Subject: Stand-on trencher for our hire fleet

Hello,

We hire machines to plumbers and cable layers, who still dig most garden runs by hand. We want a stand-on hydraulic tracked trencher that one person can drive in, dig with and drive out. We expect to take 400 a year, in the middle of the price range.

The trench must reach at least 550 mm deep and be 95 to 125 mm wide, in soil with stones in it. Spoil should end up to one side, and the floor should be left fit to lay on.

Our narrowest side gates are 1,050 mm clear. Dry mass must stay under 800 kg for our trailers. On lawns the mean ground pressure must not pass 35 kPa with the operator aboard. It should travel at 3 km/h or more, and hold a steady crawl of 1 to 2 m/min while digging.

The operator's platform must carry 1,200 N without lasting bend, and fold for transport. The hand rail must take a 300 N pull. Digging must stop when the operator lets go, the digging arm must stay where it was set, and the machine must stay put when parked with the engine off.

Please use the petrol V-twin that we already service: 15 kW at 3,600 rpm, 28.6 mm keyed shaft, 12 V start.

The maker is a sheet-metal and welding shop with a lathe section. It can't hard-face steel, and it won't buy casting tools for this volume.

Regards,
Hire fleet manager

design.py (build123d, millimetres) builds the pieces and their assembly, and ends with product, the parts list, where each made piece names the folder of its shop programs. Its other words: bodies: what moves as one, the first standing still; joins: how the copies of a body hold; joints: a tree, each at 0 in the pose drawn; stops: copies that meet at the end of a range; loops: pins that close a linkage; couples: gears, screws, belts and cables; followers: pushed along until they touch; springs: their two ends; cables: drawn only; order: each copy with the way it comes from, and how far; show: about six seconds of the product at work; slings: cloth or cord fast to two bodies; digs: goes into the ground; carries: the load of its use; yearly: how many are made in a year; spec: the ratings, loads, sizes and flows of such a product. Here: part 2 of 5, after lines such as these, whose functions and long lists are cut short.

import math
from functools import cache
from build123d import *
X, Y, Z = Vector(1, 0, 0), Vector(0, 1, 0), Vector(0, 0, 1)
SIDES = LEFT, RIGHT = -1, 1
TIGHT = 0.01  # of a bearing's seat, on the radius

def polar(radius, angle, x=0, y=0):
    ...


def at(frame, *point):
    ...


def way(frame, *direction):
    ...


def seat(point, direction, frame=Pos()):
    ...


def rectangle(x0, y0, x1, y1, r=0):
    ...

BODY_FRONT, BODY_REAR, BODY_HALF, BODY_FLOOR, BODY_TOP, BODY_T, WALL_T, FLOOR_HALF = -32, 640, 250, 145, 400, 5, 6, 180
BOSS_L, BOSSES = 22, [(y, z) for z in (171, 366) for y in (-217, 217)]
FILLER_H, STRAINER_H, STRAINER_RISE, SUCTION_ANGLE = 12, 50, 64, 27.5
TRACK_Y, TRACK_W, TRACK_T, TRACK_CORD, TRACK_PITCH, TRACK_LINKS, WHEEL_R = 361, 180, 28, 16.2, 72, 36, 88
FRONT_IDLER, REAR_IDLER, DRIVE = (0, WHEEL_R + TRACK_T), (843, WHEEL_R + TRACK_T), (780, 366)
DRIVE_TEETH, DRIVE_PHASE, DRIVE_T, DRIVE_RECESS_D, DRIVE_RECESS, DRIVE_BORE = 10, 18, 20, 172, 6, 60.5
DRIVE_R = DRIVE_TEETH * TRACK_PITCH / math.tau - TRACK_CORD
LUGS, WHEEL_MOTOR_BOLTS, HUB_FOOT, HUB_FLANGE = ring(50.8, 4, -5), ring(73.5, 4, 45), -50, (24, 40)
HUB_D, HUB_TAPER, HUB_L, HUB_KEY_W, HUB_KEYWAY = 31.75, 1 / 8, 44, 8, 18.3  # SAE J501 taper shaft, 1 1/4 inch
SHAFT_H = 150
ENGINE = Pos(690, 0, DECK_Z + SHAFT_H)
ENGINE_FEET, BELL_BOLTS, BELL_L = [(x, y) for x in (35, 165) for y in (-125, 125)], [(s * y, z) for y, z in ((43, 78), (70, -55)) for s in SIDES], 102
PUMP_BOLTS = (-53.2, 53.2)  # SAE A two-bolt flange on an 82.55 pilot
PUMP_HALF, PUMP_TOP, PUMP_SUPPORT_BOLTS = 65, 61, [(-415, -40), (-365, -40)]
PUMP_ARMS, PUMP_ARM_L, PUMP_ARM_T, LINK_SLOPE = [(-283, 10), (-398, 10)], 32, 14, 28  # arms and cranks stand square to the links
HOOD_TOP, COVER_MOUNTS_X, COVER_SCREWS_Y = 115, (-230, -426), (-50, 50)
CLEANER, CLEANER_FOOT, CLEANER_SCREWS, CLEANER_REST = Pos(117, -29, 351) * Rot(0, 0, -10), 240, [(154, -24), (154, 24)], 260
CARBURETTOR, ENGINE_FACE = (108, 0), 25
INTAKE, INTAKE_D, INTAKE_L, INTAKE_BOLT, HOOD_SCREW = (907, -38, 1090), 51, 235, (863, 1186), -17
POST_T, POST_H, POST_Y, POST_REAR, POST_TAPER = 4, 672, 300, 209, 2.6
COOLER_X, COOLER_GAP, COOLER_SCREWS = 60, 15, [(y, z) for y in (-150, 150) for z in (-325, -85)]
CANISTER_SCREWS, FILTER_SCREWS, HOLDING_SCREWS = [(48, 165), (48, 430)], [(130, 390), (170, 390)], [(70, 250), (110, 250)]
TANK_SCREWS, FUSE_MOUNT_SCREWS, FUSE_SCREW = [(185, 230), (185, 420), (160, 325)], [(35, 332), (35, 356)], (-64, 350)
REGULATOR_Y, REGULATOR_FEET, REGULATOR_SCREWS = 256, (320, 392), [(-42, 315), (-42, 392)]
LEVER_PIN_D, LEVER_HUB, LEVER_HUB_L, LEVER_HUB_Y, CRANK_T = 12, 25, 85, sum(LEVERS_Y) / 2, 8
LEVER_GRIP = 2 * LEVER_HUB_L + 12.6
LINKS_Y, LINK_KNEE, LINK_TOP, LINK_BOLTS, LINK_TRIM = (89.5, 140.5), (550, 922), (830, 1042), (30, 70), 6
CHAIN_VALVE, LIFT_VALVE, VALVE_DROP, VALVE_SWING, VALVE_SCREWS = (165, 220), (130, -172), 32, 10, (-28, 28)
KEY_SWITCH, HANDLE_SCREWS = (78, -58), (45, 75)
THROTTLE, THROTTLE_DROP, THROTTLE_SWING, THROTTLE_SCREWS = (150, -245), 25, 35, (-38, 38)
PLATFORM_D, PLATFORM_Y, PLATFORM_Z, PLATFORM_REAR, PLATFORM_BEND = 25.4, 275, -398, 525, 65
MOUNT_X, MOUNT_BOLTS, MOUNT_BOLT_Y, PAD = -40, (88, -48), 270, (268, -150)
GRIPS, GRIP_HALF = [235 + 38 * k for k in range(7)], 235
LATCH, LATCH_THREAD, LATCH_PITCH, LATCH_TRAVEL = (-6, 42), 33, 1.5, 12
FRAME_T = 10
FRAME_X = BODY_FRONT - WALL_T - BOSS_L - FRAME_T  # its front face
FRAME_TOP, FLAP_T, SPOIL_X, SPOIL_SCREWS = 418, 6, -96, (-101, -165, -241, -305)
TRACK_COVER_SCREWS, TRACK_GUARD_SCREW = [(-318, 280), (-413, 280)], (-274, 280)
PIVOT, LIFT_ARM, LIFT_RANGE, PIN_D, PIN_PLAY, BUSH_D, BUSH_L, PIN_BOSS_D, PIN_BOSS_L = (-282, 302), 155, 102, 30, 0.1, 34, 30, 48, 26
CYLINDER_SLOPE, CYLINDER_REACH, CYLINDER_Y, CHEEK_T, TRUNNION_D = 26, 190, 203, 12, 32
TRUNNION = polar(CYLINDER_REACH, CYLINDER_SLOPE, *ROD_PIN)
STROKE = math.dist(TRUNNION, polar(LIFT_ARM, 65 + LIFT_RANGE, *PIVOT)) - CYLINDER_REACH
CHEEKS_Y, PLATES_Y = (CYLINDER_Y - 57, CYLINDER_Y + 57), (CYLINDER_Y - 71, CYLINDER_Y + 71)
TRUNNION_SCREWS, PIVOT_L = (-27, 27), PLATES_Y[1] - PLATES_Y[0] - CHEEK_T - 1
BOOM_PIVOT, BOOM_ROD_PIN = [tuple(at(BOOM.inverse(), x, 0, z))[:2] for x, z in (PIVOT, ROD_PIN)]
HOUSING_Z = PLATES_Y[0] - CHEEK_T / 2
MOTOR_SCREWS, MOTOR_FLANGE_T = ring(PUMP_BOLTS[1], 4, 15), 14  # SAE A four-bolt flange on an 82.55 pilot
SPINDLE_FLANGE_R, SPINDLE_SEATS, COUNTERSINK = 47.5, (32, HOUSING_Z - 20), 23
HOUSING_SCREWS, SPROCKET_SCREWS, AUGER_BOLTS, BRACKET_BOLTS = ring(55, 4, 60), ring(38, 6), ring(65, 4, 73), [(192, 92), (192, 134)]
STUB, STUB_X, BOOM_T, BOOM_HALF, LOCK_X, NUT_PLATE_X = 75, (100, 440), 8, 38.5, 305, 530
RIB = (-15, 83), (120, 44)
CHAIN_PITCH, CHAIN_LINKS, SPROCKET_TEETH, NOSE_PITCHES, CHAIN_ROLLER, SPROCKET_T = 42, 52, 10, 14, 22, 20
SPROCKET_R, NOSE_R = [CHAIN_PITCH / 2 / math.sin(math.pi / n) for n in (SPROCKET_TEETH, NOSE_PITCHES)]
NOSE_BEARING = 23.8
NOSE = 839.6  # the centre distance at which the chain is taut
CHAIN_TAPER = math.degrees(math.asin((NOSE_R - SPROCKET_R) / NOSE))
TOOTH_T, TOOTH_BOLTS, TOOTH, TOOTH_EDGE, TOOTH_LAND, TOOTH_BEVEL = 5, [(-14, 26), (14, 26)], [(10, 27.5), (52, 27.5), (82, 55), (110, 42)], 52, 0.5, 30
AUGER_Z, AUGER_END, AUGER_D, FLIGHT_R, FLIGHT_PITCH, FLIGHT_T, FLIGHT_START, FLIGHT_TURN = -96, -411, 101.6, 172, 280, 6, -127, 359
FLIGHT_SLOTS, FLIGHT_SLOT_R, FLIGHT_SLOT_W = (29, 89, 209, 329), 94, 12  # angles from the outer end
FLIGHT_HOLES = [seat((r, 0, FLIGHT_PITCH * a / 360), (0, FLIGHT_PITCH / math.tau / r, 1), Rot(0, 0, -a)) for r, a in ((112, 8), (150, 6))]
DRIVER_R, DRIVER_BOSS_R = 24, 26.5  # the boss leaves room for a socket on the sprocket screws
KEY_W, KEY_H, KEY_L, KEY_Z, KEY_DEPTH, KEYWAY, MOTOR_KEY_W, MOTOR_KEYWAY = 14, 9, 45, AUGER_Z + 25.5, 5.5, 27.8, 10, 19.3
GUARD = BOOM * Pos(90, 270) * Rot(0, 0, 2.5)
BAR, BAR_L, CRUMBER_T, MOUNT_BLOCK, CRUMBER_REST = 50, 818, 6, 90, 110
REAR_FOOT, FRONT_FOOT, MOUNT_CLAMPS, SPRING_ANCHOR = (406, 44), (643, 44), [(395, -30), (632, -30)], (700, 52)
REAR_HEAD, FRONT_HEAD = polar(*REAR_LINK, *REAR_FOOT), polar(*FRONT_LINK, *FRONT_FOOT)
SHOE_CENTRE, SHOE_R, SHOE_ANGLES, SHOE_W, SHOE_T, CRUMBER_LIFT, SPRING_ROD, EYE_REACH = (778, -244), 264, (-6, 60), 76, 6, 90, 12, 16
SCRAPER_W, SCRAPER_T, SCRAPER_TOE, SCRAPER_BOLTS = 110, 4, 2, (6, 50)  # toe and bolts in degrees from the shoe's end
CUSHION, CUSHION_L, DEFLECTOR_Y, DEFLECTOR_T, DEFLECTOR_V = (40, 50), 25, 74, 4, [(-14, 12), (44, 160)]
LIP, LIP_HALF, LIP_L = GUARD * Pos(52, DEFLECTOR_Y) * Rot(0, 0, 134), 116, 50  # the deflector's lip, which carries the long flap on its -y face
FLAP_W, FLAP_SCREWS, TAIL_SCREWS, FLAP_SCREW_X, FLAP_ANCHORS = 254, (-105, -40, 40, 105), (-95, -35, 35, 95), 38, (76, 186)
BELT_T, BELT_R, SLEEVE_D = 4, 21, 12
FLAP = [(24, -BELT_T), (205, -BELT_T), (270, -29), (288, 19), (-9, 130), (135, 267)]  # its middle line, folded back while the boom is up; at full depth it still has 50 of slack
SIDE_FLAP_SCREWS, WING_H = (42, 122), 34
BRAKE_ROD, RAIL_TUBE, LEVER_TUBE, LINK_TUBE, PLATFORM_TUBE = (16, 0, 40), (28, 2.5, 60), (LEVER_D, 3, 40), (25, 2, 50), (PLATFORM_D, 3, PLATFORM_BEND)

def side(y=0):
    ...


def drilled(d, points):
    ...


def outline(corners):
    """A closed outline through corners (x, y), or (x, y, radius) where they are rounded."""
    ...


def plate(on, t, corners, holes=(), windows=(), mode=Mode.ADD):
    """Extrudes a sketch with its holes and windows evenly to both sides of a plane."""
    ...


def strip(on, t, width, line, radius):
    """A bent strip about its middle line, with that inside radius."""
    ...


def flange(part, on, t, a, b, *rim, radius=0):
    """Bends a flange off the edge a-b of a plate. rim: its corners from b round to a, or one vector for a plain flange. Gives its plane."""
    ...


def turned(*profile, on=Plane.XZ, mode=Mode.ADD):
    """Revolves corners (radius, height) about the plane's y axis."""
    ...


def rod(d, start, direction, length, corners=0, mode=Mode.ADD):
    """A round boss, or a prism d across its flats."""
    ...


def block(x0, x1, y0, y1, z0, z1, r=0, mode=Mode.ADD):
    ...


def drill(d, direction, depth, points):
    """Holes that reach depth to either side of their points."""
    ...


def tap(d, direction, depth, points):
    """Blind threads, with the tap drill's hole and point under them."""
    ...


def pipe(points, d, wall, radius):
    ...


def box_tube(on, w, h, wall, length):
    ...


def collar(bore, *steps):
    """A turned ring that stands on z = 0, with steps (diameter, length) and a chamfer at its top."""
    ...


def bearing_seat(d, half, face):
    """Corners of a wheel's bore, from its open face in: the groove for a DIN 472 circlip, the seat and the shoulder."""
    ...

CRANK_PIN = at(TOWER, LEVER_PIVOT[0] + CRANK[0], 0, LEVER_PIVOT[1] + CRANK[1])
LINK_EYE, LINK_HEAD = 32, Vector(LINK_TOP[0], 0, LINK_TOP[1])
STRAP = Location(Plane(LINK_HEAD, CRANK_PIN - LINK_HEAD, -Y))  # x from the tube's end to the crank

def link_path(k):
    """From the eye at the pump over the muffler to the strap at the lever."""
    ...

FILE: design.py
def make_link_strap():
    across = way(STRAP.inverse(), (LINK_HEAD - link_path(0)[-2]).normalized().cross(Y)) * 12
    with BuildPart() as strap:
        plate(Plane.XY, 6, [(across.X, across.Y), (-across.X, -across.Y), (LINK_BOLTS[1] + 14, -13, 6), (LINK_BOLTS[1] + 14, 13, 6)], [(x, 0, 8.5) for x in LINK_BOLTS])
    return strap.part

def make_link_end():
    """Its slots set the link's length, and so the lever's neutral"""
    length, r = (CRANK_PIN - LINK_HEAD).length, 4.25
    with BuildPart() as end:
        plate(Plane.XY, 6, rectangle(LINK_BOLTS[0] - 17, -14, length + 14, 14, 8), [(length, 0, 10.1)], [rectangle(x - LINK_TRIM - r, -r, x + LINK_TRIM + r, r, r) for x in LINK_BOLTS])
    return end.part


CHAIN_GRIP = Pos(-10, 0, 96) * Rot(0, -23, 0)  # the upright end of the chain lever


def make_chain_lever():
    tip = at(CHAIN_GRIP, 0, 0, 88)
    with BuildPart() as lever:
        strip(side(), 6, 26, [(14, 15), (-22, 15), (-45, 68), (CHAIN_GRIP.position.X, CHAIN_GRIP.position.Z), (tip.X, tip.Z)], 8)
        drill(11, Z, 4, [(0, 0, 15)])
        drill(6, way(CHAIN_GRIP, X), 4, [at(CHAIN_GRIP, 0, 0, z) for z in HANDLE_SCREWS])
    return lever.part


def make_chain_handle():
    with BuildPart() as handle:
        strip(side(), 6, 26, [(6, 30), (6, 102), (132, 94)], 8)
        drill(6.6, X, 4, [(6, 0, z) for z in HANDLE_SCREWS])
    return handle.part


def make_pivot_washer():
    with BuildPart() as washer:
        collar(10.3, (20, 3.3))
    return washer.part


def make_lift_lever():
    with BuildPart() as lever:
        rod(10, (0, 0, 0), Z, 128)
    return lever.part


# ---- Platform

UPRIGHT = PLATFORM_D / 2
PLATFORM_FRAME = [(x, s * PLATFORM_Y, z) for s in SIDES for x, z in [(UPRIGHT, -55), (UPRIGHT, PLATFORM_Z), (PLATFORM_REAR, PLATFORM_Z)][::-s]]


def make_platform_mount(s):
    y, x = s * (POST_Y - 3), MOUNT_X - 3
    with BuildPart() as mount:
        plate(side(y), 6, [(x, -187), (-18, -187), (32, -135, 20), (27, 52, 20), (19, 83, 10), (-28, 112), (x, 112)], [(0, 0, 13), (8, 32, 13) if s == LEFT else (*LATCH, 32.3)])
        flange(mount, side(), 6, (x, y, -187), (x, y, 112), Y * (-s * 78))
        drill(11, X, 4, [(x, s * MOUNT_BOLT_Y, z) for z in MOUNT_BOLTS])
        drill(9, X, 4, [(x, s * PAD[0], PAD[1])])
    return mount.part


def make_latch_boss():
    with BuildPart() as boss:
        collar(20, (32, 30))
    return boss.part


def make_platform_frame():
    with BuildPart() as frame:
        pipe(PLATFORM_FRAME, *PLATFORM_TUBE)
    return frame.part


def make_hanger():
    top = PLATFORM_Z + UPRIGHT
    with BuildPart() as hanger:  # its top edge meets the mount when the platform is folded
        plate(side(), 6, [(-30, -MOUNT_X, 38), (-30, -30, 20), (PLATFORM_D, -52), (PLATFORM_D, -285), (165, top), (215, top), (215, top + 14), (83, -223, 30), (70, -39, 30), (48, -MOUNT_X, 10)], [(0, 0, 20.3), (LATCH[1], -LATCH[0], 12.6)])
    return hanger.part


def make_pivot_bush():
    with BuildPart() as bush:
        collar(12.5, (30, POST_Y - 6 - PLATFORM_Y - 3.3), (20, 6.8))
    return bush.part


def make_tread():
    half, r = PLATFORM_Y - UPRIGHT, PLATFORM_BEND - UPRIGHT
    with BuildPart() as tread:
        plate(Plane.XY, 3, [(80, -half), (PLATFORM_REAR - UPRIGHT, -half, r), (PLATFORM_REAR - UPRIGHT, half, r), (80, half)], windows=[rectangle(x - 18, -GRIP_HALF, x, GRIP_HALF, 2) for x in GRIPS])
    return tread.part


def make_grip_bar():
    pitch, high, low, half = 20, 14, 7, GRIP_HALF - 2
    teeth = [p for k in range(-11, 12) for p in ((k * pitch - 6, high), (k * pitch, low), (k * pitch + 6, high))]
    with BuildPart() as bar:
        plate(Plane.YZ, 3, [(-half, high), *teeth, (half, high), (half, -18), (-half, -18)])
    return bar.part


def make_toe_plate():
    with BuildPart() as toe:
        plate(Plane.YZ, 3, rectangle(UPRIGHT - PLATFORM_Y, PLATFORM_Z + PLATFORM_BEND, PLATFORM_Y - UPRIGHT, -110))
    return toe.part


# ---- Front frame


def make_frame_plate():
    x, top = FRAME_X + FRAME_T / 2, FRAME_TOP - FRAME_T / 2
    with BuildPart() as frame:
        plate(Plane.YZ.offset(x), FRAME_T, [(266, 142, 10), (266, 402, 5), (128, 402), (128, top), (-345, top), (-345, 402), (-440, 398, 6), (-440, 258, 8), (-256, 258, 6), (-256, 142, 10)],
              drilled(17.5, BOSSES) + drilled(8, [*TRACK_COVER_SCREWS, TRACK_GUARD_SCREW]))
        flange(frame, Plane.YZ, FRAME_T, (x, 128, top), (x, -345, top), X * -58, radius=20)
        drill(6, Z, FRAME_T, [(SPOIL_X, y, top) for y in SPOIL_SCREWS])
    return frame.part


def make_cheek():
    with BuildPart() as cheek:
        plate(side(), CHEEK_T, [(FRAME_X, 150), (FRAME_X, 406), (6, 477, 20), (6, 574, 35), (-74, 574, 30), (-197, 412, 40), (-324, 352, 38), (-324, 257, 38)],
              [(*PIVOT, 50.4), (*TRUNNION, TRUNNION_D + 0.2), *[(TRUNNION[0], TRUNNION[1] + d, 8) for d in TRUNNION_SCREWS]])
    return cheek.part


def make_pivot_tube():  # welded on the cheeks' inner faces, and its bushes pressed in afterwards
    seat_r, land = BUSH_D / 2, PIN_D / 2 + 0.5
    with BuildPart() as tube:
        turned((seat_r, 0), (25, 0), (25, PIVOT_L), (seat_r, PIVOT_L), (seat_r, PIVOT_L - BUSH_L), (land, PIVOT_L - BUSH_L), (land, BUSH_L), (seat_r, BUSH_L))
        drill(6, X, 12, [(25, 0, PIVOT_L / 2)])
    return tube.part


def make_trunnion_pin():
    with BuildPart() as pin:
        collar(0, (74, 6), (TRUNNION_D - PIN_PLAY, CHEEK_T + 12))
        drill(9, Z, 6, [(0, d, 3) for d in TRUNNION_SCREWS])
    return pin.part


def make_lift_pin():
    """A bolt through its boss keeps it from turning in the webs"""
    r, low, high = (PIN_D - PIN_PLAY) / 2, HOUSING_Z - PLATES_Y[1] - (CHEEK_T + PIN_BOSS_L) / 2 - 3, PIN_BOSS_L / 2 + 3
    with BuildPart() as pin:
        turned((0, low), (r - 2, low), (r, low + 2), (r, high - 1), (r - 1, high), (0, high))
        drill(8.2, X, PIN_D, [(0, 0, 0)])
    return pin.part


def make_pin_boss():
    with BuildPart() as boss:
        collar(PIN_D + 0.2, (PIN_BOSS_D, PIN_BOSS_L))
        drill(8.2, X, PIN_BOSS_D, [(0, 0, PIN_BOSS_L / 2)])
    return boss.part


def make_lever_pin():
    """Bright bar with a groove for a DIN 471 circlip at each end"""
    r, half = LEVER_PIN_D / 2, LEVER_GRIP / 2 + 0.1
    end = [(r, half), (r - 0.25, half), (r - 0.25, half + 1.1), (r, half + 1.1), (r, half + 5), (r - 1, half + 6), (0, half + 6)]
    with BuildPart() as pin:
        turned(*[(x, -z) for x, z in end[::-1]], *end)
    return pin.part


def make_spoil_flap():  # flat rubber that hangs over, drawn as if set, and clear of the auger
    z = FRAME_TOP + FLAP_T / 2
    with BuildPart() as flap:
        strip(side(sum(SPOIL_SCREWS) / 4), FLAP_T, FLAP_W, [(SPOIL_X + 14, z), (-162, z), (-198, 345)], 60)
        drill(6.6, Z, FLAP_T, [(SPOIL_X, y, z) for y in SPOIL_SCREWS])
    return flap.part


def make_flap_strip(screws, half):
    with BuildPart() as bar:
        plate(Plane.XY.offset(2), 4, rectangle(-13, -half, 13, half, 2), [(0, y, 6.6) for y in screws])
    return bar.part


def make_spoil_strip():
    return make_flap_strip([y - sum(SPOIL_SCREWS) / 4 for y in SPOIL_SCREWS], FLAP_W / 2)


def make_track_cover():
    x = FRAME_X - 1.5
    with BuildPart() as cover:
        strip(side(-354), 3, 168, [(x, 297), (x, 252), (-137, 180), (-137, 115)], 3)
        plate(Plane.YZ.offset(x), 3, rectangle(-298, 262, -260, 300, 3), mode=Mode.SUBTRACT)
        drill(9, X, 2, [(x, *p) for p in TRACK_COVER_SCREWS])
    return cover.part


def make_track_guard():
    x, y = FRAME_X - 2, -262
    with BuildPart() as guard:
        plate(Plane.YZ.offset(x), 4, [(-192, 146, 6), (-192, 298, 10), (-292, 298, 8), (-292, 265, 5), (y, 265), (y, 146)], [(*BOSSES[0], 17.5), (*TRACK_GUARD_SCREW, 9)])
        flange(guard, Plane.YZ, 4, (x, y, 146), (x, y, 250), (-96, y, 250, 5), (-135, y, 174, 20), (-138, y, 112, 20), (-110, y, 50, 12), (-86, y, 52, 8), (-86, y, 146))
    return guard.part

# ---- Motor housing and spindle


def housing_web(holes):
    x, r = STUB_X[0] + STUB / 2, STUB / 2 + 0.1
    plate(Plane.XY, CHEEK_T, [(-212, -52, 42), (-40, -125, 40), (188, -54, 14), (240, 40, 20), (240, 162, 15), (150, 162, 15), (100, 110, 20), (-104, 172, 36)],
          [*drilled(PIN_D + 0.3, [BOOM_PIVOT, BOOM_ROD_PIN]), *holes], [rectangle(x - r, -r, x + r, r, 9)])


def make_spindle_web():
    with BuildPart() as web:
        housing_web([(0, 0, 82.8), *drilled(12, MOTOR_SCREWS), *drilled(10.5, HOUSING_SCREWS)])
        for x, y in HOUSING_SCREWS:
            turned((0, 0), (COUNTERSINK / 2, 0), (0, -COUNTERSINK / 2), on=Plane((x, y, CHEEK_T / 2), X, -Y), mode=Mode.SUBTRACT)
    return web.part


def make_far_web():
    with BuildPart() as web:
        housing_web([(0, 0, 134), *drilled(17.5, BRACKET_BOLTS)])
    return web.part


def make_housing_rib():
    with BuildPart() as rib:
        plate(side(), 8, rectangle(0, PLATES_Y[0] + CHEEK_T / 2, math.dist(*RIB), PLATES_Y[1] - CHEEK_T / 2))
    return rib.part


def make_rod_boss():
    with BuildPart() as boss:
        collar(PIN_D + 0.4, (PIN_BOSS_D, 46))
    return boss.part


def make_cross_tube():
    with BuildPart() as tube:
        box_tube(Plane.XY, STUB, STUB, 6, PLATES_Y[1] + 14 - STUB / 2)
    return tube.part


def make_stub():
    with BuildPart() as tube:
        box_tube(Plane.YZ, STUB, STUB, 6, STUB_X[1] - STUB_X[0])
    return tube.part


def make_thrust_plate():
    with BuildPart() as pad:
        plate(Plane.YZ, 10, rectangle(-35, -35, 35, 35, 6))
    return pad.part


def make_fin():
    with BuildPart() as fin:
        plate(Plane.XY, BOOM_T, [(150, -72), (-20, -72), (-20, -265, 15), (10, -290, 15), (88, -237, 20), (124, -167, 30)])
    return fin.part


def make_spindle_housing():
    with BuildPart() as housing:  # sliding seat for a 6011 and a 6210 bearing
        turned((40, 28), (62, 28), (65, 31), (65, HOUSING_Z - 1), (64, HOUSING_Z), (46, HOUSING_Z), (45.01, HOUSING_Z - 1), (45.01, SPINDLE_SEATS[0]), (40, SPINDLE_SEATS[0]))
        tap(10, -Z, 22, [(*p, HOUSING_Z) for p in HOUSING_SCREWS])
    return housing.part


def make_bearing_sleeve():
    with BuildPart() as sleeve:
        collar(81.7, (88.9, SPINDLE_SEATS[1] - SPINDLE_SEATS[0] - 18.1))
    return sleeve.part


def make_spindle():
    face, clip, (low, high), big, r = SPROCKET_T / 2, HOUSING_Z, SPINDLE_SEATS, 27.5 + TIGHT, 25 + TIGHT
    with BuildPart() as spindle:  # stepped, so that each bearing is pressed over its own seat only
        turned((22.5, face), (SPINDLE_FLANGE_R, face), (SPINDLE_FLANGE_R, 26), (32, 26), (32, low), (big, low), (big, low + 19), (27.3, low + 21), (27.3, high), (r, high), (r, clip), (23.5, clip), (23.5, clip + 2.15),
               (r, clip + 2.15), (r, clip + 6), (24, clip + 7), (16, clip + 7), (16, 70), (22.5, 66))
        block(0, MOTOR_KEYWAY, -MOTOR_KEY_W / 2, MOTOR_KEY_W / 2, face, clip + 7, mode=Mode.SUBTRACT)
        drill(10, Z, 8, [(*p, 18) for p in SPROCKET_SCREWS])
    return spindle.part


def make_chain_sprocket():
    seat_r, gap = CHAIN_ROLLER / 2 + 0.1, 360 / SPROCKET_TEETH
    teeth = [(*polar(r, 90 + CHAIN_TAPER + k * gap + a), f) for k in range(SPROCKET_TEETH) for r, a, f in ((79, -13.2, 3), (SPROCKET_R - 2 * seat_r + 0.1, 0, seat_r), (79, 13.2, 3))]
    with BuildPart() as sprocket:
        plate(Plane.XY, SPROCKET_T, teeth, [(0, 0, 45.4), *drilled(10.5, SPROCKET_SCREWS)])
    return sprocket.part


def make_auger_driver():
    face, shoulder, end = -SPROCKET_T / 2, AUGER_Z + 50, AUGER_Z + 1
    with BuildPart() as driver:
        turned((0, 9), (21.5, 9), (22.45, 8), (22.45, face), (SPINDLE_FLANGE_R, face), (SPINDLE_FLANGE_R, -26), (DRIVER_BOSS_R, -26), (DRIVER_BOSS_R, shoulder), (DRIVER_R + 0.8, shoulder), (DRIVER_R - 0.03, shoulder - 2),
               (DRIVER_R - 0.03, end + 1), (DRIVER_R - 1, end), (0, end))
        drill(10.5, Z, 8, [(*p, -18) for p in SPROCKET_SCREWS])
        tap(12, Z, 24, [(0, 0, end)])
        with BuildSketch(Plane((DRIVER_R - KEY_DEPTH, 0, KEY_Z), Z, X)):
            SlotOverall(KEY_L, KEY_W)
        extrude(amount=KEY_W, mode=Mode.SUBTRACT)
    return driver.part


def make_drive_flange():
    with BuildPart() as hub:
        turned((DRIVER_R, 0), (78, 0), (78, 12), (39, 12), (39, 49), (38, 50), (DRIVER_R + 1, 50), (DRIVER_R, 47.5))
        block(0, KEYWAY, -KEY_W / 2, KEY_W / 2, 0, 50, mode=Mode.SUBTRACT)
        drill(13, Z, 6, [(*p, 6) for p in AUGER_BOLTS])
    return hub.part


def make_disc(d, t, holes):
    with BuildPart() as disc:
        with BuildSketch():
            Circle(d / 2)
            for x, y, hole in holes:
                with Locations((x, y)):
                    Circle(hole / 2, mode=Mode.SUBTRACT)
        extrude(amount=t)
    return disc.part


def make_keeper():
    return make_disc(66, 6, [(0, 0, 13)])


def make_auger_flange():
    return make_disc(156, 12, [(0, 0, 70), *drilled(13, AUGER_BOLTS)])


def make_auger_plug():
    return make_disc(AUGER_D - 10.4, 12, [(0, 0, 12)])


def make_auger_tube():
    with BuildPart() as tube:
        turned(*rectangle(AUGER_D / 2 - 5, 0, AUGER_D / 2, AUGER_Z - 12 - AUGER_END))
    return tube.part


def flight_face(inner, outer, s):
    """One face of the flight's section: where the helix is steeper, the plate measures more along the axis."""
    return Spline([(r, s * FLIGHT_T / 2 * math.hypot(1, FLIGHT_PITCH / math.tau / r)) for r in (inner * (outer / inner) ** (k / 5) for k in range(6))])


def flight_slot(angle):
    """Slots in the root let the ring stretch to its pitch."""
    return [(*tuple(at(Rot(0, 0, -angle), x, s * FLIGHT_SLOT_W / 2))[:2], r) for x, s, r in ((40, -1, 0), (FLIGHT_SLOT_R, -1, FLIGHT_SLOT_W / 2), (FLIGHT_SLOT_R, 1, FLIGHT_SLOT_W / 2), (40, 1, 0))]


def make_flight():
    """A left-hand turn that rises from +x."""
    with BuildPart() as flight:
        with BuildLine() as path:
            Helix(FLIGHT_PITCH, FLIGHT_PITCH * FLIGHT_TURN / 360, FLIGHT_R, lefthand=True)
        with BuildSketch(Plane.XZ):
            with BuildLine():
                top, bottom = [flight_face(AUGER_D / 2, FLIGHT_R, s) for s in (1, -1)]
                for end in (0, 1):
                    Line(top @ end, bottom @ end)
            make_face()
        sweep(path=path.wire(), is_frenet=True)
        for angle in FLIGHT_SLOTS:
            plate(Plane.XY.offset(FLIGHT_PITCH * angle / 360), 40, flight_slot(angle), mode=Mode.SUBTRACT)
        for hole in FLIGHT_HOLES:
            drill(11, way(hole, Z), FLIGHT_T, [hole.position])
    return flight.part


def make_auger_cap():
    with BuildPart() as cap:
        turned((6.5, 0), (50, 0), (51, 1), (51, 7), (43, 13), (6.5, 13))
    return cap.part


# ---- Boom


def make_boom_side():
    half = [(205, 43), (395, 43), (435, 68), (805, 68)]
    with BuildPart() as cheek:
        plate(Plane.XY, BOOM_T, half + [(x, -y) for x, y in half[::-1]], [(219, 0, 8.5), (LOCK_X, 0, 28.3)],
              [rectangle(543, -34, 680, 34, 6), rectangle(470, -25, 515, 25, 6), [(413, -25, 22), (449, -25, 8), (449, 25, 8), (413, 25, 22)]])
    return cheek.part


def make_boom_bar():
    with BuildPart() as bar:
        plate(side(), 10, rectangle(205, -BOOM_HALF, 700, BOOM_HALF))
    return bar.part


def make_wear_rail():
    def top(x):
        return x, SPROCKET_R + x * math.tan(math.radians(CHAIN_TAPER)) - CHAIN_ROLLER / 2 - 2

    with BuildPart() as rail:
        plate(Plane.XY, SPROCKET_T, [(210, BOOM_HALF + 10), (695, BOOM_HALF + 10), (*top(695), 10), (*top(225), 8)])
    return rail.part


def make_nut_plate():
    with BuildPart() as bridge:
        plate(Plane.YZ, 20, rectangle(-BOOM_HALF, -BOOM_HALF, BOOM_HALF, BOOM_HALF), [(0, 0, 20)])
    return bridge.part


def make_nose_plate():
    with BuildPart() as nose:
        plate(Plane.XY, BOOM_T, [(-136, -62), (-50, -73), (73, -73, 73), (73, 73, 73), (-50, 73), (-136, 62)], [(0, 0, 20.5), (44, 0, 8.5)])
    return nose.part


def make_boom_wing():
    with BuildPart() as wing:
        plate(Plane.XY, BOOM_T, rectangle(-66, -100, 4, 100, 8), [(4, 0, 58)])
    return wing.part


def make_lock_boss():
    with BuildPart() as boss:
        collar(12, (28, 16))
    return boss.part


def make_nose_roller():
    ridge = NOSE_R - CHAIN_ROLLER / 2 - 0.05
    with BuildPart() as roller:  # seat for a 3206 bearing
        turned((28, -15), (26, -15), (26, -27), (74, -27), (76, -25), (76, -12), (ridge, -10), (ridge, 10), (76, 12), (76, 25), (74, 27), *bearing_seat(62, NOSE_BEARING / 2, 27))
    return roller.part


def make_nose_axle():  # its collar and the spacer run 0.5 inside the roller's bores and keep soil off the seals
    half = BOOM_HALF - BOOM_T
    with BuildPart() as axle:
        collar(20, (51, half - NOSE_BEARING / 2 - 4), (38, 4), (29.96, half + NOSE_BEARING / 2 - 0.4))
    return axle.part


def make_nose_spacer():
    with BuildPart() as spacer:
        collar(30.2, (61, BOOM_HALF - BOOM_T - NOSE_BEARING / 2 - 4), (38, 4))
    return spacer.part


def chain_links():
    """Where each link's middle lies: x is the way that it runs, y points out of the loop."""
    run = NOSE * math.cos(math.radians(CHAIN_TAPER)) / CHAIN_PITCH
    wrap, pins = NOSE_PITCHES * (0.5 + CHAIN_TAPER / 180), []
    for k in range(CHAIN_LINKS):
        if k < run:
            pins.append(polar(k * CHAIN_PITCH, CHAIN_TAPER, *polar(SPROCKET_R, 90 + CHAIN_TAPER)))
        elif k < run + wrap:
            pins.append(polar(NOSE_R, 90 + CHAIN_TAPER - (k - run) * 360 / NOSE_PITCHES, NOSE))
        elif k < 2 * run + wrap:
            pins.append(polar((2 * run + wrap - k) * CHAIN_PITCH, -CHAIN_TAPER, *polar(SPROCKET_R, -90 - CHAIN_TAPER)))
        else:
            pins.append(polar(SPROCKET_R, 90 + CHAIN_TAPER + (CHAIN_LINKS - k) * 360 / SPROCKET_TEETH))
    return [Pos((x + u) / 2, (y + v) / 2) * Rot(0, 0, math.degrees(math.atan2(v - y, u - x))) for (x, y), (u, v) in zip(pins, pins[1:] + pins[:1])]


TOOTH_WEDGE = [(0, TOOTH_LAND - TOOTH_T / 2), polar(12, TOOTH_BEVEL, 0, TOOTH_LAND - TOOTH_T / 2), (0, TOOTH_T)]


def make_tooth(s):
    """A cup tooth: foot, flare and a bevelled lip."""
    foot, knee, cup, tip = [Vector(0, y, s * z) for y, z in TOOTH]
    base, lip = Plane.XY.offset(foot.Z), (tip - cup).normalized()
    with BuildPart() as tooth:
        plate(base, TOOTH_T, [(-32, foot.Y, 5), (32, foot.Y, 5), (32, knee.Y), (-32, knee.Y)], drilled(10.5, TOOTH_BOLTS))
        flare = flange(tooth, base, TOOTH_T, knee - X * 32, knee + X * 32, cup + X * 32, cup - X * 32, radius=10)
        flange(tooth, flare, TOOTH_T, cup - X * 32, cup + X * 32, cup + lip * 14 + X * TOOTH_EDGE, tip + X * TOOTH_EDGE, (*(tip - X * 32), 8), radius=10)
        rise = Plane(cup + lip * 20 + X * TOOTH_EDGE, -X, lip * s)
        plate(rise, 40, TOOTH_WEDGE, mode=Mode.SUBTRACT)
    return tooth.part


def make_straight_tooth():
    """It cuts between the cups that flare out and those that flare in. The teeth are hardened right through instead of hard faced"""
    foot, cup, tip = [TOOTH[k][0] for k in (0, 2, 3)]
    with BuildPart() as tooth:
        plate(Plane.XY, TOOTH_T, [(-32, foot, 5), (32, foot, 5), (32, cup), (TOOTH_EDGE, tip - 16), (TOOTH_EDGE, tip), (0, tip - 6, 8), (-32, TOOTH[1][0])], drilled(10.5, TOOTH_BOLTS))
        plate(Plane((TOOTH_EDGE, tip - 10, 0), -X, Y), 40, TOOTH_WEDGE, mode=Mode.SUBTRACT)
    return tooth.part


# ---- Guard and deflector


def make_guard_bar():
    with BuildPart() as bar:
        box_tube(Plane.YZ, BAR, BAR, 4, BAR_L)
    return bar.part


def make_guard_bracket():
    z = PLATES_Y[1] - CHEEK_T / 2 - 7.5
    with BuildPart() as bracket:
        strip(Plane.YZ.offset(BRACKET_BOLTS[0][0]), 15, 75, [(66, z), (272, z), (272, BAR / 2)], 35)
        drill(17.5, Z, 8, [(*p, z) for p in BRACKET_BOLTS])
    return bracket.part


def make_deflector_lug():
    with BuildPart() as lug:
        plate(Plane.XY, 6, [(20, -14), (60, -14), (60, 70, 19), (20, 70, 19)], [(*CUSHION, 9)])
    return lug.part


def make_deflector_tab():
    """It rocks between two rubber rings, until its foot meets the bar."""
    with BuildPart() as tab:
        plate(Plane.XY, 6, [(8, BAR / 2 + 1, 3), (72, BAR / 2 + 1, 3), (58, 60, 10), (38, DEFLECTOR_Y - DEFLECTOR_T / 2), (8, DEFLECTOR_Y - DEFLECTOR_T / 2)], [(*CUSHION, 12.3)])
    return tab.part


def make_cushion_sleeve():
    with BuildPart() as sleeve:
        turned(*rectangle(4.5, 0, 6, BAR))
    return sleeve.part


def wing_frame(s):
    """The rear face of one wing of the deflector: x outward along it, z into the flap."""
    a, b = [Vector(x, DEFLECTOR_Y, s * z) for x, z in DEFLECTOR_V]
    return Location(Plane(a, b - a, (b - a).cross(Y) * s)) * Pos(0, 0, DEFLECTOR_T / 2)


def make_deflector():
    ((x0, z0), (x1, z1)), lip, top = DEFLECTOR_V, GUARD.inverse() * LIP, Plane((0, DEFLECTOR_Y, 0), X, -Y)
    half = [(x0, z0), (x0 + (x1 - x0) * (LIP_HALF - z0) / (z1 - z0), LIP_HALF), (lip.position.X, LIP_HALF)]
    with BuildPart() as deflector:
        plate(top, DEFLECTOR_T, half + [(x, -z) for x, z in half[::-1]])
        flange(deflector, top, DEFLECTOR_T, at(lip, 0, 0, -LIP_HALF), at(lip, 0, 0, LIP_HALF), way(lip, X) * LIP_L)
        drill(6.6, way(lip, Y), 3, [at(lip, FLAP_SCREW_X, 0, z) for z in FLAP_SCREWS])
    return deflector.part


def make_deflector_wings():  # welded on, as the brake's die has no room beside the lip
    ((x0, z0), (x1, z1)), tip = DEFLECTOR_V, at(wing_frame(RIGHT), SIDE_FLAP_SCREWS[1] + 12, 0, -DEFLECTOR_T / 2)
    with BuildPart() as wings:
        strip(side(DEFLECTOR_Y - (DEFLECTOR_T + WING_H) / 2), DEFLECTOR_T, WING_H, [(tip.X, -tip.Z), (x0 - z0 * (x1 - x0) / (z1 - z0), 0), (tip.X, tip.Z)], DEFLECTOR_T)
        for s in SIDES:
            drill(6.6, way(wing_frame(s), Z), 5, [at(wing_frame(s), x, -24 * way(wing_frame(s), Y).Y, 0) for x in SIDE_FLAP_SCREWS])
    return wings.part


def make_side_flap():
    with BuildPart() as flap:
        plate(Plane.XY.offset(FLAP_T / 2), FLAP_T, rectangle(-82, -134, 82, 16, 2), [(d, 0, 6.6) for d in (-40, 40)])
    return flap.part


def make_side_flap_strip():
    return make_flap_strip((-40, 40), 82)


def make_tail_strip():
    return make_flap_strip(TAIL_SCREWS, FLAP_W / 2)


FLAP_TAIL = Pos(*FLAP[-1]) * Rot(0, 0, math.degrees(math.atan2(FLAP[-1][1] - FLAP[-2][1], FLAP[-1][0] - FLAP[-2][0]))) * Pos(-15, 0)


def make_long_flap():  # solid-woven polyester belting, drawn as if its folds were set
    with BuildPart() as flap:
        strip(Plane.XY, BELT_T, FLAP_W, FLAP, BELT_R)
        drill(SLEEVE_D + 0.2, Y, 4, [(FLAP_SCREW_X, -BELT_T, z) for z in FLAP_SCREWS] + [(FLAP_ANCHORS[1], -BELT_T, 0)])
        drill(24, Y, 4, [(FLAP_ANCHORS[0], -BELT_T, 0)])  # clear of the nut, so that the flap can bend away from the holder's tongue
        drill(SLEEVE_D + 0.2, way(FLAP_TAIL, Y), 4, [at(FLAP_TAIL, 0, 0, z) for z in TAIL_SCREWS])
    return flap.part


def make_tail_bracket():
    """It ties the long flap's tail to the back of the frame plate."""
    x, under = FRAME_X + FRAME_T + 1.5, TAIL * Pos(0, BELT_T + 1.5)
    tip, slope = at(under, -14), way(under, X)
    with BuildPart() as bracket:
        strip(side(), 3, 2 * TAIL_SCREWS[-1] + 24, [(tip.X, tip.Z), (x, tip.Z + (x - tip.X) * slope.Z / slope.X), (x, 370)], 3)
        drill(6.6, way(under, Y), 3, [at(under, 0, 0, z) for z in TAIL_SCREWS])
    return bracket.part


def make_flap_eye():
    with BuildPart() as eye:
        half = [(-8, 8, 8), (7, 8), (12, 4.7), (EYE_REACH + 5, 4.7, 4)]
        plate(Plane.XY, 2, half + [(x, -y, *r) for x, y, *r in half[::-1]], [(0, 0, 8.5), (EYE_REACH, 0, 4)])
    return eye.part


def make_flap_holder():
    half = [(FLAP_SCREW_X - 14, FLAP_W / 2, 2), (FLAP_SCREW_X + 14, FLAP_W / 2, 2), (FLAP_SCREW_X + 14, 45), (FLAP_ANCHORS[0] + 14, 8, 6)]
    with BuildPart() as holder:
        plate(side(), 4, half + [(x, -z, *r) for x, z, *r in half[::-1]], [(FLAP_SCREW_X, z, 6.6) for z in FLAP_SCREWS] + [(FLAP_ANCHORS[0], 0, 9)])
    return holder.part


# ---- Crumber


def make_crumber_mount():
    with BuildPart() as mount:
        plate(Plane.XY, CRUMBER_T, [(378, -46, 12), (415, -46, 12), (466, 32), (580, 32), (610, -46, 12), (655, -46, 12), (722, 50, 12), (708, 68, 8), (380, 68, 12)],
              [*drilled(8.4, [REAR_FOOT, FRONT_FOOT]), *drilled(10.5, MOUNT_CLAMPS), *drilled(10.5, [(x + 8, 8) for x, _ in MOUNT_CLAMPS]), (*SPRING_ANCHOR, SPRING_ROD + 0.2)])
    return mount.part


def make_crumber_block(length):
    with BuildPart() as spacer:
        plate(side(), 10, rectangle(0, -BAR / 2, length, BAR / 2))
    return spacer.part


def make_crumber_link(length, spring=False):
    with BuildPart() as link:
        plate(Plane.XY, CRUMBER_T, rectangle(-17, -17, length + 17, 17, 17), [(0, 0, 10.3), (length, 0, 10.3)] + [(length / 2, 0, SPRING_ROD + 0.2)] * spring)
    return link.part


def make_crumber_eye():
    with BuildPart() as eye:
        plate(Plane.XY, 4, rectangle(-12, -12, EYE_REACH + 12, 12, 12), [(0, 0, SPRING_ROD + 0.2), (EYE_REACH, 0, 8)])
    return eye.part


def make_spring_rod(half):
    with BuildPart() as pin:
        rod(SPRING_ROD, (0, 0, -half), Z, 2 * half)
    return pin.part


def make_crumber_arm():
    toe, heel = [polar(SHOE_R - 2, a, *SHOE_CENTRE) for a in SHOE_ANGLES]
    with BuildPart() as arm:
        with BuildSketch():
            make_face(outline([(545, 178, 14), (545, 144, 14), (900, 66, 45), (915, 5), heel, polar(SHOE_R - 40, 27, *SHOE_CENTRE), toe, (1062, -243), (1087, 33, 365), (862, 158, 50)]))
            with Locations(SHOE_CENTRE):
                Circle(SHOE_R, mode=Mode.SUBTRACT)
            with Locations(REAR_HEAD, FRONT_HEAD):
                Circle(4.2, mode=Mode.SUBTRACT)
            with Locations((607, 150), (886, 84)):
                Circle(3.5, mode=Mode.SUBTRACT)
        extrude(amount=CRUMBER_T / 2, both=True)
    return arm.part


def make_shoe_arc(radius, t, width, toe=0):
    with BuildPart() as arc:
        with BuildSketch(Plane.XZ.rotated((0, 0, -toe))):
            make_face(outline(rectangle(radius - t, -width / 2, radius, width / 2)))
        revolve(axis=Axis.Z, revolution_arc=SHOE_ANGLES[1] - SHOE_ANGLES[0] + toe)
        for a in SCRAPER_BOLTS:
            drill(9, Vector(*polar(1, a)), 2 * t, [(*polar(radius, a), 0)])
    return arc.part


def make_crumber_shoe():
    return make_shoe_arc(SHOE_R, SHOE_T, SHOE_W)


def make_scraper():
    """Its edge is the crumber's lowest, level with the teeth."""
    return make_shoe_arc(SHOE_R - SHOE_T, SCRAPER_T, SCRAPER_W, SCRAPER_TOE)

# ---- Bought units. Threads in them: (diameter, mouth, direction, depth)

THREADS = {
    "Engine": [(10, (x, y, -SHAFT_H), Z, 24) for x, y in ENGINE_FEET] + [(10, (0, y, z), X, 24) for y, z in BELL_BOLTS] + [(8, (*p, CLEANER_FOOT), -Z, 18) for p in CLEANER_SCREWS],
    "Bell housing": [(10, (-BELL_L, 0, z), X, 22) for z in PUMP_BOLTS],
    "Pumps": [(10, (x, PUMP_HALF, z), -Y, 22) for x, z in PUMP_SUPPORT_BOLTS] + [(8, (x - 45, y, PUMP_TOP), -Z, 16) for x in COVER_MOUNTS_X for y in (-22, 22)],
    "Pump arm": [(8, (PUMP_ARM_L, 0, 0), -Z, PUMP_ARM_T)],
    "Valve": [(6, (0, y, VALVE_DROP), -Z, 14) for y in VALVE_SCREWS],
    "Valve rocker": [(10, (0, 0, 12), -Z, 17)],
    "Cooler": [(6, (COOLER_X, *p), -X, 14) for p in COOLER_SCREWS],
    "Filter": [(8, (x, POST_T - POST_Y, z), Y, 16) for x, z in FILTER_SCREWS],
    "Holding valve": [(8, (x, POST_Y - POST_T, z), -Y, 16) for x, z in HOLDING_SCREWS],
    "Fuel tank": [(8, (x, POST_Y, z), Y, 16) for x, z in TANK_SCREWS],
    "Regulator": [(6, (x, REGULATOR_Y + 1.5, z), Y, 14) for x, z in REGULATOR_SCREWS],
    "Fuse box": [(6, (FUSE_SCREW[0], POST_Y + 3, FUSE_SCREW[1]), Y, 14)],
    "Ball knob": [(10, (0, 0, 0), Z, 14.5)],
    "Star knob": [(10, (0, 0, 0), Z, 20)],
    "Throttle body": [(6, (x, 0, THROTTLE_DROP), -Z, 12) for x in THROTTLE_SCREWS],
    "Brake knob": [(10, (0, 0, 0), Z, 18)],
    "Wheel motor": [(12, (*p, 0), -Z, 18) for p in WHEEL_MOTOR_BOLTS],
    "Switch nut": [(22, (0, 0, 0), Z, 6)],
}
NIPPLE = 16
ELBOWS = [  # on the pumps: foot, direction, rise, outlet, size and reach. Suction, pressure, four to the tracks, case drain and charge
    ((-160, 0, -42), -Z, 48, -Vector(*polar(1, SUCTION_ANGLE)), 34, 36), ((-158, 0, 42), Z, 58, Vector(0.8, 0.45, 0.4).normalized(), 26, 36),
    *[((x, y, -60), -Z, 24, outlet, 20, 30) for x, y, outlet in ((-365, -24, X), (-365, 24, X), (-520, -24, -Y), (-520, 24, X))],
    ((-345, -58, 0), -Y, 24, -Z, 20, 30), ((-415, -40, 48), -Y, 32, Vector(0.75, -0.6, -0.25).normalized(), 20, 30)]
PORTS = {  # hose nipples: (foot, direction)
    "Pumps": [(Vector(foot) + up * rise + outlet * reach, outlet) for foot, up, rise, outlet, _, reach in ELBOWS] + [((-517, PUMP_HALF, 5), Y)],
    "Wheel motor": [((x, 0, -150), -Z) for x in (-22, 22)],
    "Chain motor": [((x, y, 185), Z) for x, y in ((-18, 0), (18, 0), (0, 26))],
    "Cylinder barrel": [((0, 0, -215), -Z), ((0, -36, 92), -Y)],
    "Valve": [((-26, y, z), -X) for z in (-105, -50) for y in (-20, 20)] + [((-26, 0, -77), -X)],
    "Holding valve": [((x, POST_Y - 24, z), s * Z) for s, z in ((1, 280), (-1, 222)) for x, _ in HOLDING_SCREWS],
    "Filter": [((x, -205, 390), Y) for x in (120, 150, 180)] + [((x, -250, 410), Z) for x in (125, 165)],
    "Cooler": [((COOLER_X - 48, y, -305), -X) for y in (100, 145)],
    "Fuel tank": [((360, POST_Y, 182), -Y)],
}


def threaded(name):
    for d, mouth, direction, depth in THREADS[name]:
        rod(d, mouth, direction, depth, mode=Mode.SUBTRACT)


def ported(name):
    for foot, direction in PORTS[name]:
        rod(22, Vector(foot) - direction * 2, direction, NIPPLE + 2, 6)


def elbow(foot, up, rise, outlet, size, reach):
    """An adjustable elbow: its lock nut, its body, and an arm that ends in the hose's swivel nut."""
    knee = Vector(foot) + up * rise
    rod(1.2 * size, foot, up, size / 3, 6)
    rod(size, Vector(foot) + up, up, rise + size / 2, 8)
    rod(0.8 * size, knee, outlet, reach - 1)
    rod(1.15 * size, knee + outlet * reach, -outlet, size / 2.5, 6)


def keyed_shaft(d, start, direction, length, key, width, play=0, mode=Mode.ADD):
    """A shaft with its key, which stands key from the axis."""
    rod(d + 2 * play, start, direction, length, mode=mode)
    plate(Plane(Vector(start) + direction * (length / 2), Z if direction.X else X, direction), length, rectangle(0, -width / 2 - play, key + play, width / 2 + play), mode=mode)


def track_line(offset):
    """The loop that lies so far outside the idlers and the sprocket."""
    wheels, runs = [(Vector(p), r + offset) for p, r in ((FRONT_IDLER, WHEEL_R), (REAR_IDLER, WHEEL_R), (DRIVE, DRIVE_R))], []
    for (a, r), (b, s) in zip(wheels, wheels[1:] + wheels[:1]):
        out = (b - a).normalized().rotate(Axis.Z, -math.degrees(math.acos((r - s) / (b - a).length)))
        runs.append(Edge.make_line(a + out * r, b + out * s))
    return Wire([edge for u, v in zip(runs, runs[1:] + runs[:1]) for edge in (u, Edge.make_tangent_arc(u @ 1, u % 1, v @ 0))])


def track_band(inner, outer, width, y=0, mode=Mode.ADD):
    with BuildSketch(side(y)) as sketch:
        make_face(track_line(outer).edges())
        make_face(track_line(inner).edges(), mode=Mode.SUBTRACT)
    extrude(sketch.sketch, width / 2, both=True, mode=mode)


def make_track():
    with BuildPart() as track:
        track_band(0, TRACK_T, TRACK_W)
        chamfer([edge for face in track.faces().filter_by(Axis.Y) for edge in face.outer_wire().edges()], 16)
        track_band(0, TRACK_T - 5, DRIVE_T + 2, mode=Mode.SUBTRACT)
        track_band(0, TRACK_CORD, 2 * DRIVE_T, mode=Mode.SUBTRACT)
        for s in SIDES:
            track_band(-20, 0, 18, s * 32)
    return track.part


def make_track_chain():
    """The steel cords and cores in the track, which the sprocket's teeth pull on"""
    cord = track_line(TRACK_CORD)
    tooth = Vector(*polar(DRIVE_R + TRACK_CORD, DRIVE_PHASE + 360 / DRIVE_TEETH, *DRIVE))
    first = min((k / 4000 for k in range(4000)), key=lambda u: (cord @ u - tooth).length)
    with BuildPart() as cores:
        track_band(0, TRACK_CORD, 2 * DRIVE_T)
        with BuildSketch(Plane.XZ):
            with Locations([Plane(cord @ u, cord % u, Z).location for u in ((first + k / TRACK_LINKS) % 1 for k in range(TRACK_LINKS))]):
                Rectangle(48, 50)
        extrude(amount=DRIVE_T / 2 + 1, both=True, mode=Mode.SUBTRACT)
    return cores.part


def make_chain():
    pins = [(-CHAIN_PITCH / 2, 0), (CHAIN_PITCH / 2, 0)]
    with BuildPart() as inner:
        for s in SIDES:
            plate(Plane.XY.offset(s * 16), 6, rectangle(-36, -15, 36, 15, 15))
        for p in pins:
            rod(CHAIN_ROLLER, (*p, -13), Z, 26)
    with BuildPart() as outer:
        for s in SIDES:
            plate(Plane.XY.offset(s * 22.5), 5, [(-36, -15, 15), (36, -15, 15), (36, 12), (28, 40, 6), (-28, 40, 6), (-36, 12)])
        for d, points in ((11, pins), (16, TOOTH_BOLTS)):
            for p in points:
                rod(d, (*p, -20), Z, 40)
        drill(10.5, Z, 25, TOOTH_BOLTS)
    with BuildPart() as chain:
        add([place * (inner, outer)[k % 2].part for k, place in enumerate(chain_links())])
    return chain.part


def make_wheel_motor():
    with BuildPart() as motor:  # z from the side plate's inner face, outward
        block(-64, 64, -64, 64, -18, 0, 10)
        turned((0, -155), (52, -155), (56, -150), (56, -16), (54, -16), (54, 12), (39, 20), (39, 54), (20.05, 54), (20.05, 30), (0, 30))
        block(-50, 50, -50, 50, -150, -112, 20)
        ported("Wheel motor")
        threaded("Wheel motor")
    return motor.part


def make_wheel_shaft():
    foot = TRACK_Y - BODY_HALF + HUB_FOOT
    top = foot + HUB_L
    with BuildPart() as shaft:
        turned((0, 30.1), (20, 30.1), (20, foot - 3), (HUB_D / 2, foot - 3), (HUB_D / 2, foot), ((HUB_D - HUB_TAPER * HUB_L) / 2, top), (12, top), (12, 142), (0, 142))
        block(0, HUB_KEYWAY - 0.3, 0.03 - HUB_KEY_W / 2, HUB_KEY_W / 2 - 0.03, foot + 6, top - 6)
    return shaft.part


def make_chain_motor():
    with BuildPart() as motor:
        turned((16.05, -4), (41.27, -4), (41.27, 0), (64, 0), (64, MOTOR_FLANGE_T), (44, MOTOR_FLANGE_T), (44, 140), (0, 140), (0, 30), (22.1, 30), (22.1, 10), (16.05, 10))
        block(-42, 42, -42, 42, 140, 185, 16)
        drill(13.5, Z, MOTOR_FLANGE_T, [(*p, 0) for p in MOTOR_SCREWS])
        ported("Chain motor")
    return motor.part


def make_chain_motor_shaft():
    with BuildPart() as shaft:
        keyed_shaft(31.96, (0, 0, -62), Z, 56, 19, 9.96)
        rod(31.96, (0, 0, -6), Z, 35.9)
        rod(44, (0, 0, 10.1), Z, 19.8)
    return shaft.part


def make_grease_nipple():  # DIN 71412 A
    with BuildPart() as nipple:
        turned((0, -5.5), (3, -5.5), (3, 3), (2.4, 4.4), (2.4, 5.8), (3.2, 6.8), (3.2, 7.9), (1.6, 10.5), (0, 10.5))
        rod(7, (0, 0, 0), Z, 3, 6)
    return nipple.part


def make_cylinder_barrel():
    nipple = make_grease_nipple()
    with BuildPart() as barrel:  # z from the trunnions toward the rod's eye
        turned((0, -215), (34, -215), (37.5, -211), (37.5, 127), (34, 130), (12.75, 130), (12.75, STROKE - 165), (31.75, STROKE - 165), (31.75, -200), (0, -200))
        plate(Plane.XY, 44, rectangle(-50, -41, 50, 41, 20), [(0, 0, 70)])
        drill(TRUNNION_D + 0.05, X, 12, [(s * 50, 0, 0) for s in SIDES])
        add([Pos(s * 43, 0, 22) * nipple for s in SIDES])
        ported("Cylinder barrel")
    return barrel.part


def make_cylinder_rod():
    nipple = seat((0, -25.5, CYLINDER_REACH), -Y) * make_grease_nipple()
    with BuildPart() as ram:
        turned((0, -200), (31.7, -200), (31.7, -165), (12.7, -165), (12.7, CYLINDER_REACH - 20), (0, CYLINDER_REACH - 20))
        rod(52, (-18, 0, CYLINDER_REACH), X, 36)
        drill(PIN_D + 0.05, X, 18, [(0, 0, CYLINDER_REACH)])
        add(nipple)
    return ram.part


def mirrored(half):
    return half + [(-y, *rest) for y, *rest in half[::-1] if y]


def make_engine():
    with BuildPart() as shroud:  # of the starter
        block(-5, 50, -212, -122, -17, 108)
        fillet(shroud.edges().filter_by(lambda edge: edge.center().Z > -17 and edge.center().X < 50 and edge.center().Y < -122), 16)
    with BuildPart() as engine:
        plate(Plane.YZ.offset(119), 238, mirrored([(120, -135), (135, 20, 20), (60, 135, 10)]))  # crankcase
        block(10, 190, -150, 150, -SHAFT_H, -122, 12)
        plate(Plane.YZ.offset((ENGINE_FACE + 238) / 2), 238 - ENGINE_FACE, [(-109, 262), (-66, 262), (0, 196), (70, 267), (70, 283), (88, 283), *mirrored([(200, 171), (200, 85), (120, 5)])])  # shrouded cylinders
        plate(Plane.YZ.offset(261), 46, mirrored([(120, -142), (200, -40), (200, 171), (94, 277)]))  # fan housing
        for s in SIDES:
            head = Plane((0, s * 162, 209), X, (0, s, 1))
            plate(Plane(head.origin, X, head.y_dir), 72, [(62, 0), (200, 0), (192, -28), (70, -28)])  # valve cover
            plate(head.offset(3), 6, rectangle(ENGINE_FACE, -44, 206, 44, 6))
            plate(Plane((ENGINE_FACE, s * 128, 185), (0, s, 1), X), 10, rectangle(-50, -40, 42, 40, 4), mode=Mode.SUBTRACT)
        add(shroud.part)
        rod(76, (50, -164, 3), X, 120)
        rod(28, (44, -192, 36), X, 70)
        block(68, 185, -52, 62, 190, CLEANER_FOOT, 4)  # carburettor
        block(75, 140, -150, -112, 215, CLEANER_REST)
        rod(34, (122, 184, 215), Z, 36)  # oil cap
        rod(52, (122, 184, 251), Z, 24)
        plate(Plane.YZ.offset(188), 4, [(105, 235), (165, 200), (200, 285, 21), (165, 315, 21)], [(167, 274, 24)])  # lifting eye
        rod(28.7, (0, 0, 0), X, 20, mode=Mode.SUBTRACT)
        rod(40.2, (20, 0, 0), X, 20, mode=Mode.SUBTRACT)
        threaded("Engine")
    return engine.part


def make_crankshaft():
    with BuildPart() as shaft:
        rod(28.6, (-6, 0, 0), X, 45.9)
        rod(40, (20.1, 0, 0), X, 19.8)
        keyed_shaft(28.6, (-6, 0, 0), -X, 38, 17, 6.35)
    return shaft.part


def make_muffler():
    with BuildPart() as muffler:
        plate(side(5), 300, [(*polar(57, 22.5 + 45 * k, -70, 227), 6) for k in range(8)])
        rod(36, (-66, -145, 229), -Y, 26)
        rod(31, (-66, -150, 229), -Y, 22, mode=Mode.SUBTRACT)
        for s in SIDES:
            pipe([(-66, s * 118, 195), (-66, s * 140, 148), (ENGINE_FACE - 2, s * 140, 148)], 30, 0, 32)
            plate(Plane((ENGINE_FACE - 4, s * 140, 148), (0, 1, -s), X), 8, [(-42, 0, 8), (0, -24, 18), (42, 0, 8), (0, 24, 18)])
    return muffler.part


def make_air_cleaner():
    """Its cap stands ahead of the left post, so that the element draws out sideways."""
    top, valve, down = Vector(INTAKE) - ENGINE.position, Vector(4, -228, -58), Vector(0.08, -0.4, -1).normalized()
    with BuildPart() as can:
        turned((0, 0), (80, 0, 24), (80, 118), (83, 118), (83, 160), (80, 160), (80, 178), (84, 178), (84, 192), (79, 192), (77, 252, 8), (64, 256), (62, 269, 5), (0, 269), on=Plane((0, 0, 0), X, -Z))
        plate(Plane((0, 0, 0), X, Y).rotated((0, 47, 0)).offset(-208), 56, rectangle(-90, -13, -74, 13))  # latch
        for x in (-16, 10):  # the band's ears, and its screw
            block(x, x + 6, -160, -118, 78, 112)
        rod(24, (10, -139, 98), -X, 64)
        rod(50, valve, down, 42)  # dust valve
        rod(62, valve + down * 34, down, 14)
        plate(Plane(valve + down * 47, down, down.cross(Y)), 42, [(0, -20), (42, -3), (42, 3), (0, 20)])
    with BuildPart() as cleaner:
        add(CLEANER * can.part)
        plate(Plane.XY.offset(CLEANER_FOOT + 4), 8, [(66, -42, 41), (170, -42, 20), (170, 42, 20), (66, 42, 41)], drilled(9, CLEANER_SCREWS))
        rod(68, (*CARBURETTOR, CLEANER_FOOT + 8), Z, 70)
        plate(Plane.XY.offset(CLEANER_REST + 2), 4, [(26, -112), (26, -170, 16), (140, -170), (140, -112)], windows=[rectangle(38, -156, 46, -128, 4)])  # the band's foot
        block(62, 134, -168, -120, CLEANER_REST + 4, CLEANER_REST + 30)
        pipe([(130, -90, 351), (top.X, -90, 351), (top.X, -90, 420), (top.X, top.Y, 462), top + Z * 20], 60, 0, 32)
        rod(INTAKE_D, top, Z, 20, mode=Mode.SUBTRACT)
    return cleaner.part


def make_rain_hood():
    with BuildPart() as hood:
        turned((INTAKE_D / 2, -25), (30, -25), (30, 14), (60, 14), (72, -8), (76, -8), (76, 4, 6), (64, 26, 6), (24, 34), (0, 36), (0, 22), (24, 22), (24, 0), (INTAKE_D / 2, 0))
        drill(4.5, X, 4, [(28, 0, HOOD_SCREW)])
    return hood.part


def make_bell_housing():
    with BuildPart() as bell:
        turned((66, 0), (105, 0), (105, 12), (76, 12, 3), (66, BELL_L, 6), (41.3, BELL_L), (41.3, 76), (56, 76), on=Plane((0, 0, 0), Y, Z))
        drill(11, X, 6, [(-6, *p) for p in BELL_BOLTS])
        threaded("Bell housing")
    return bell.part


def make_coupling():
    with BuildPart() as coupling:
        rod(64, (-6, 0, 0), -X, 84)
        keyed_shaft(28.6, (-6, 0, 0), -X, 40, 17, 6.35, mode=Mode.SUBTRACT)
        keyed_shaft(15.9, (-90, 0, 0), X, 32, 10, 4, mode=Mode.SUBTRACT)
    return coupling.part
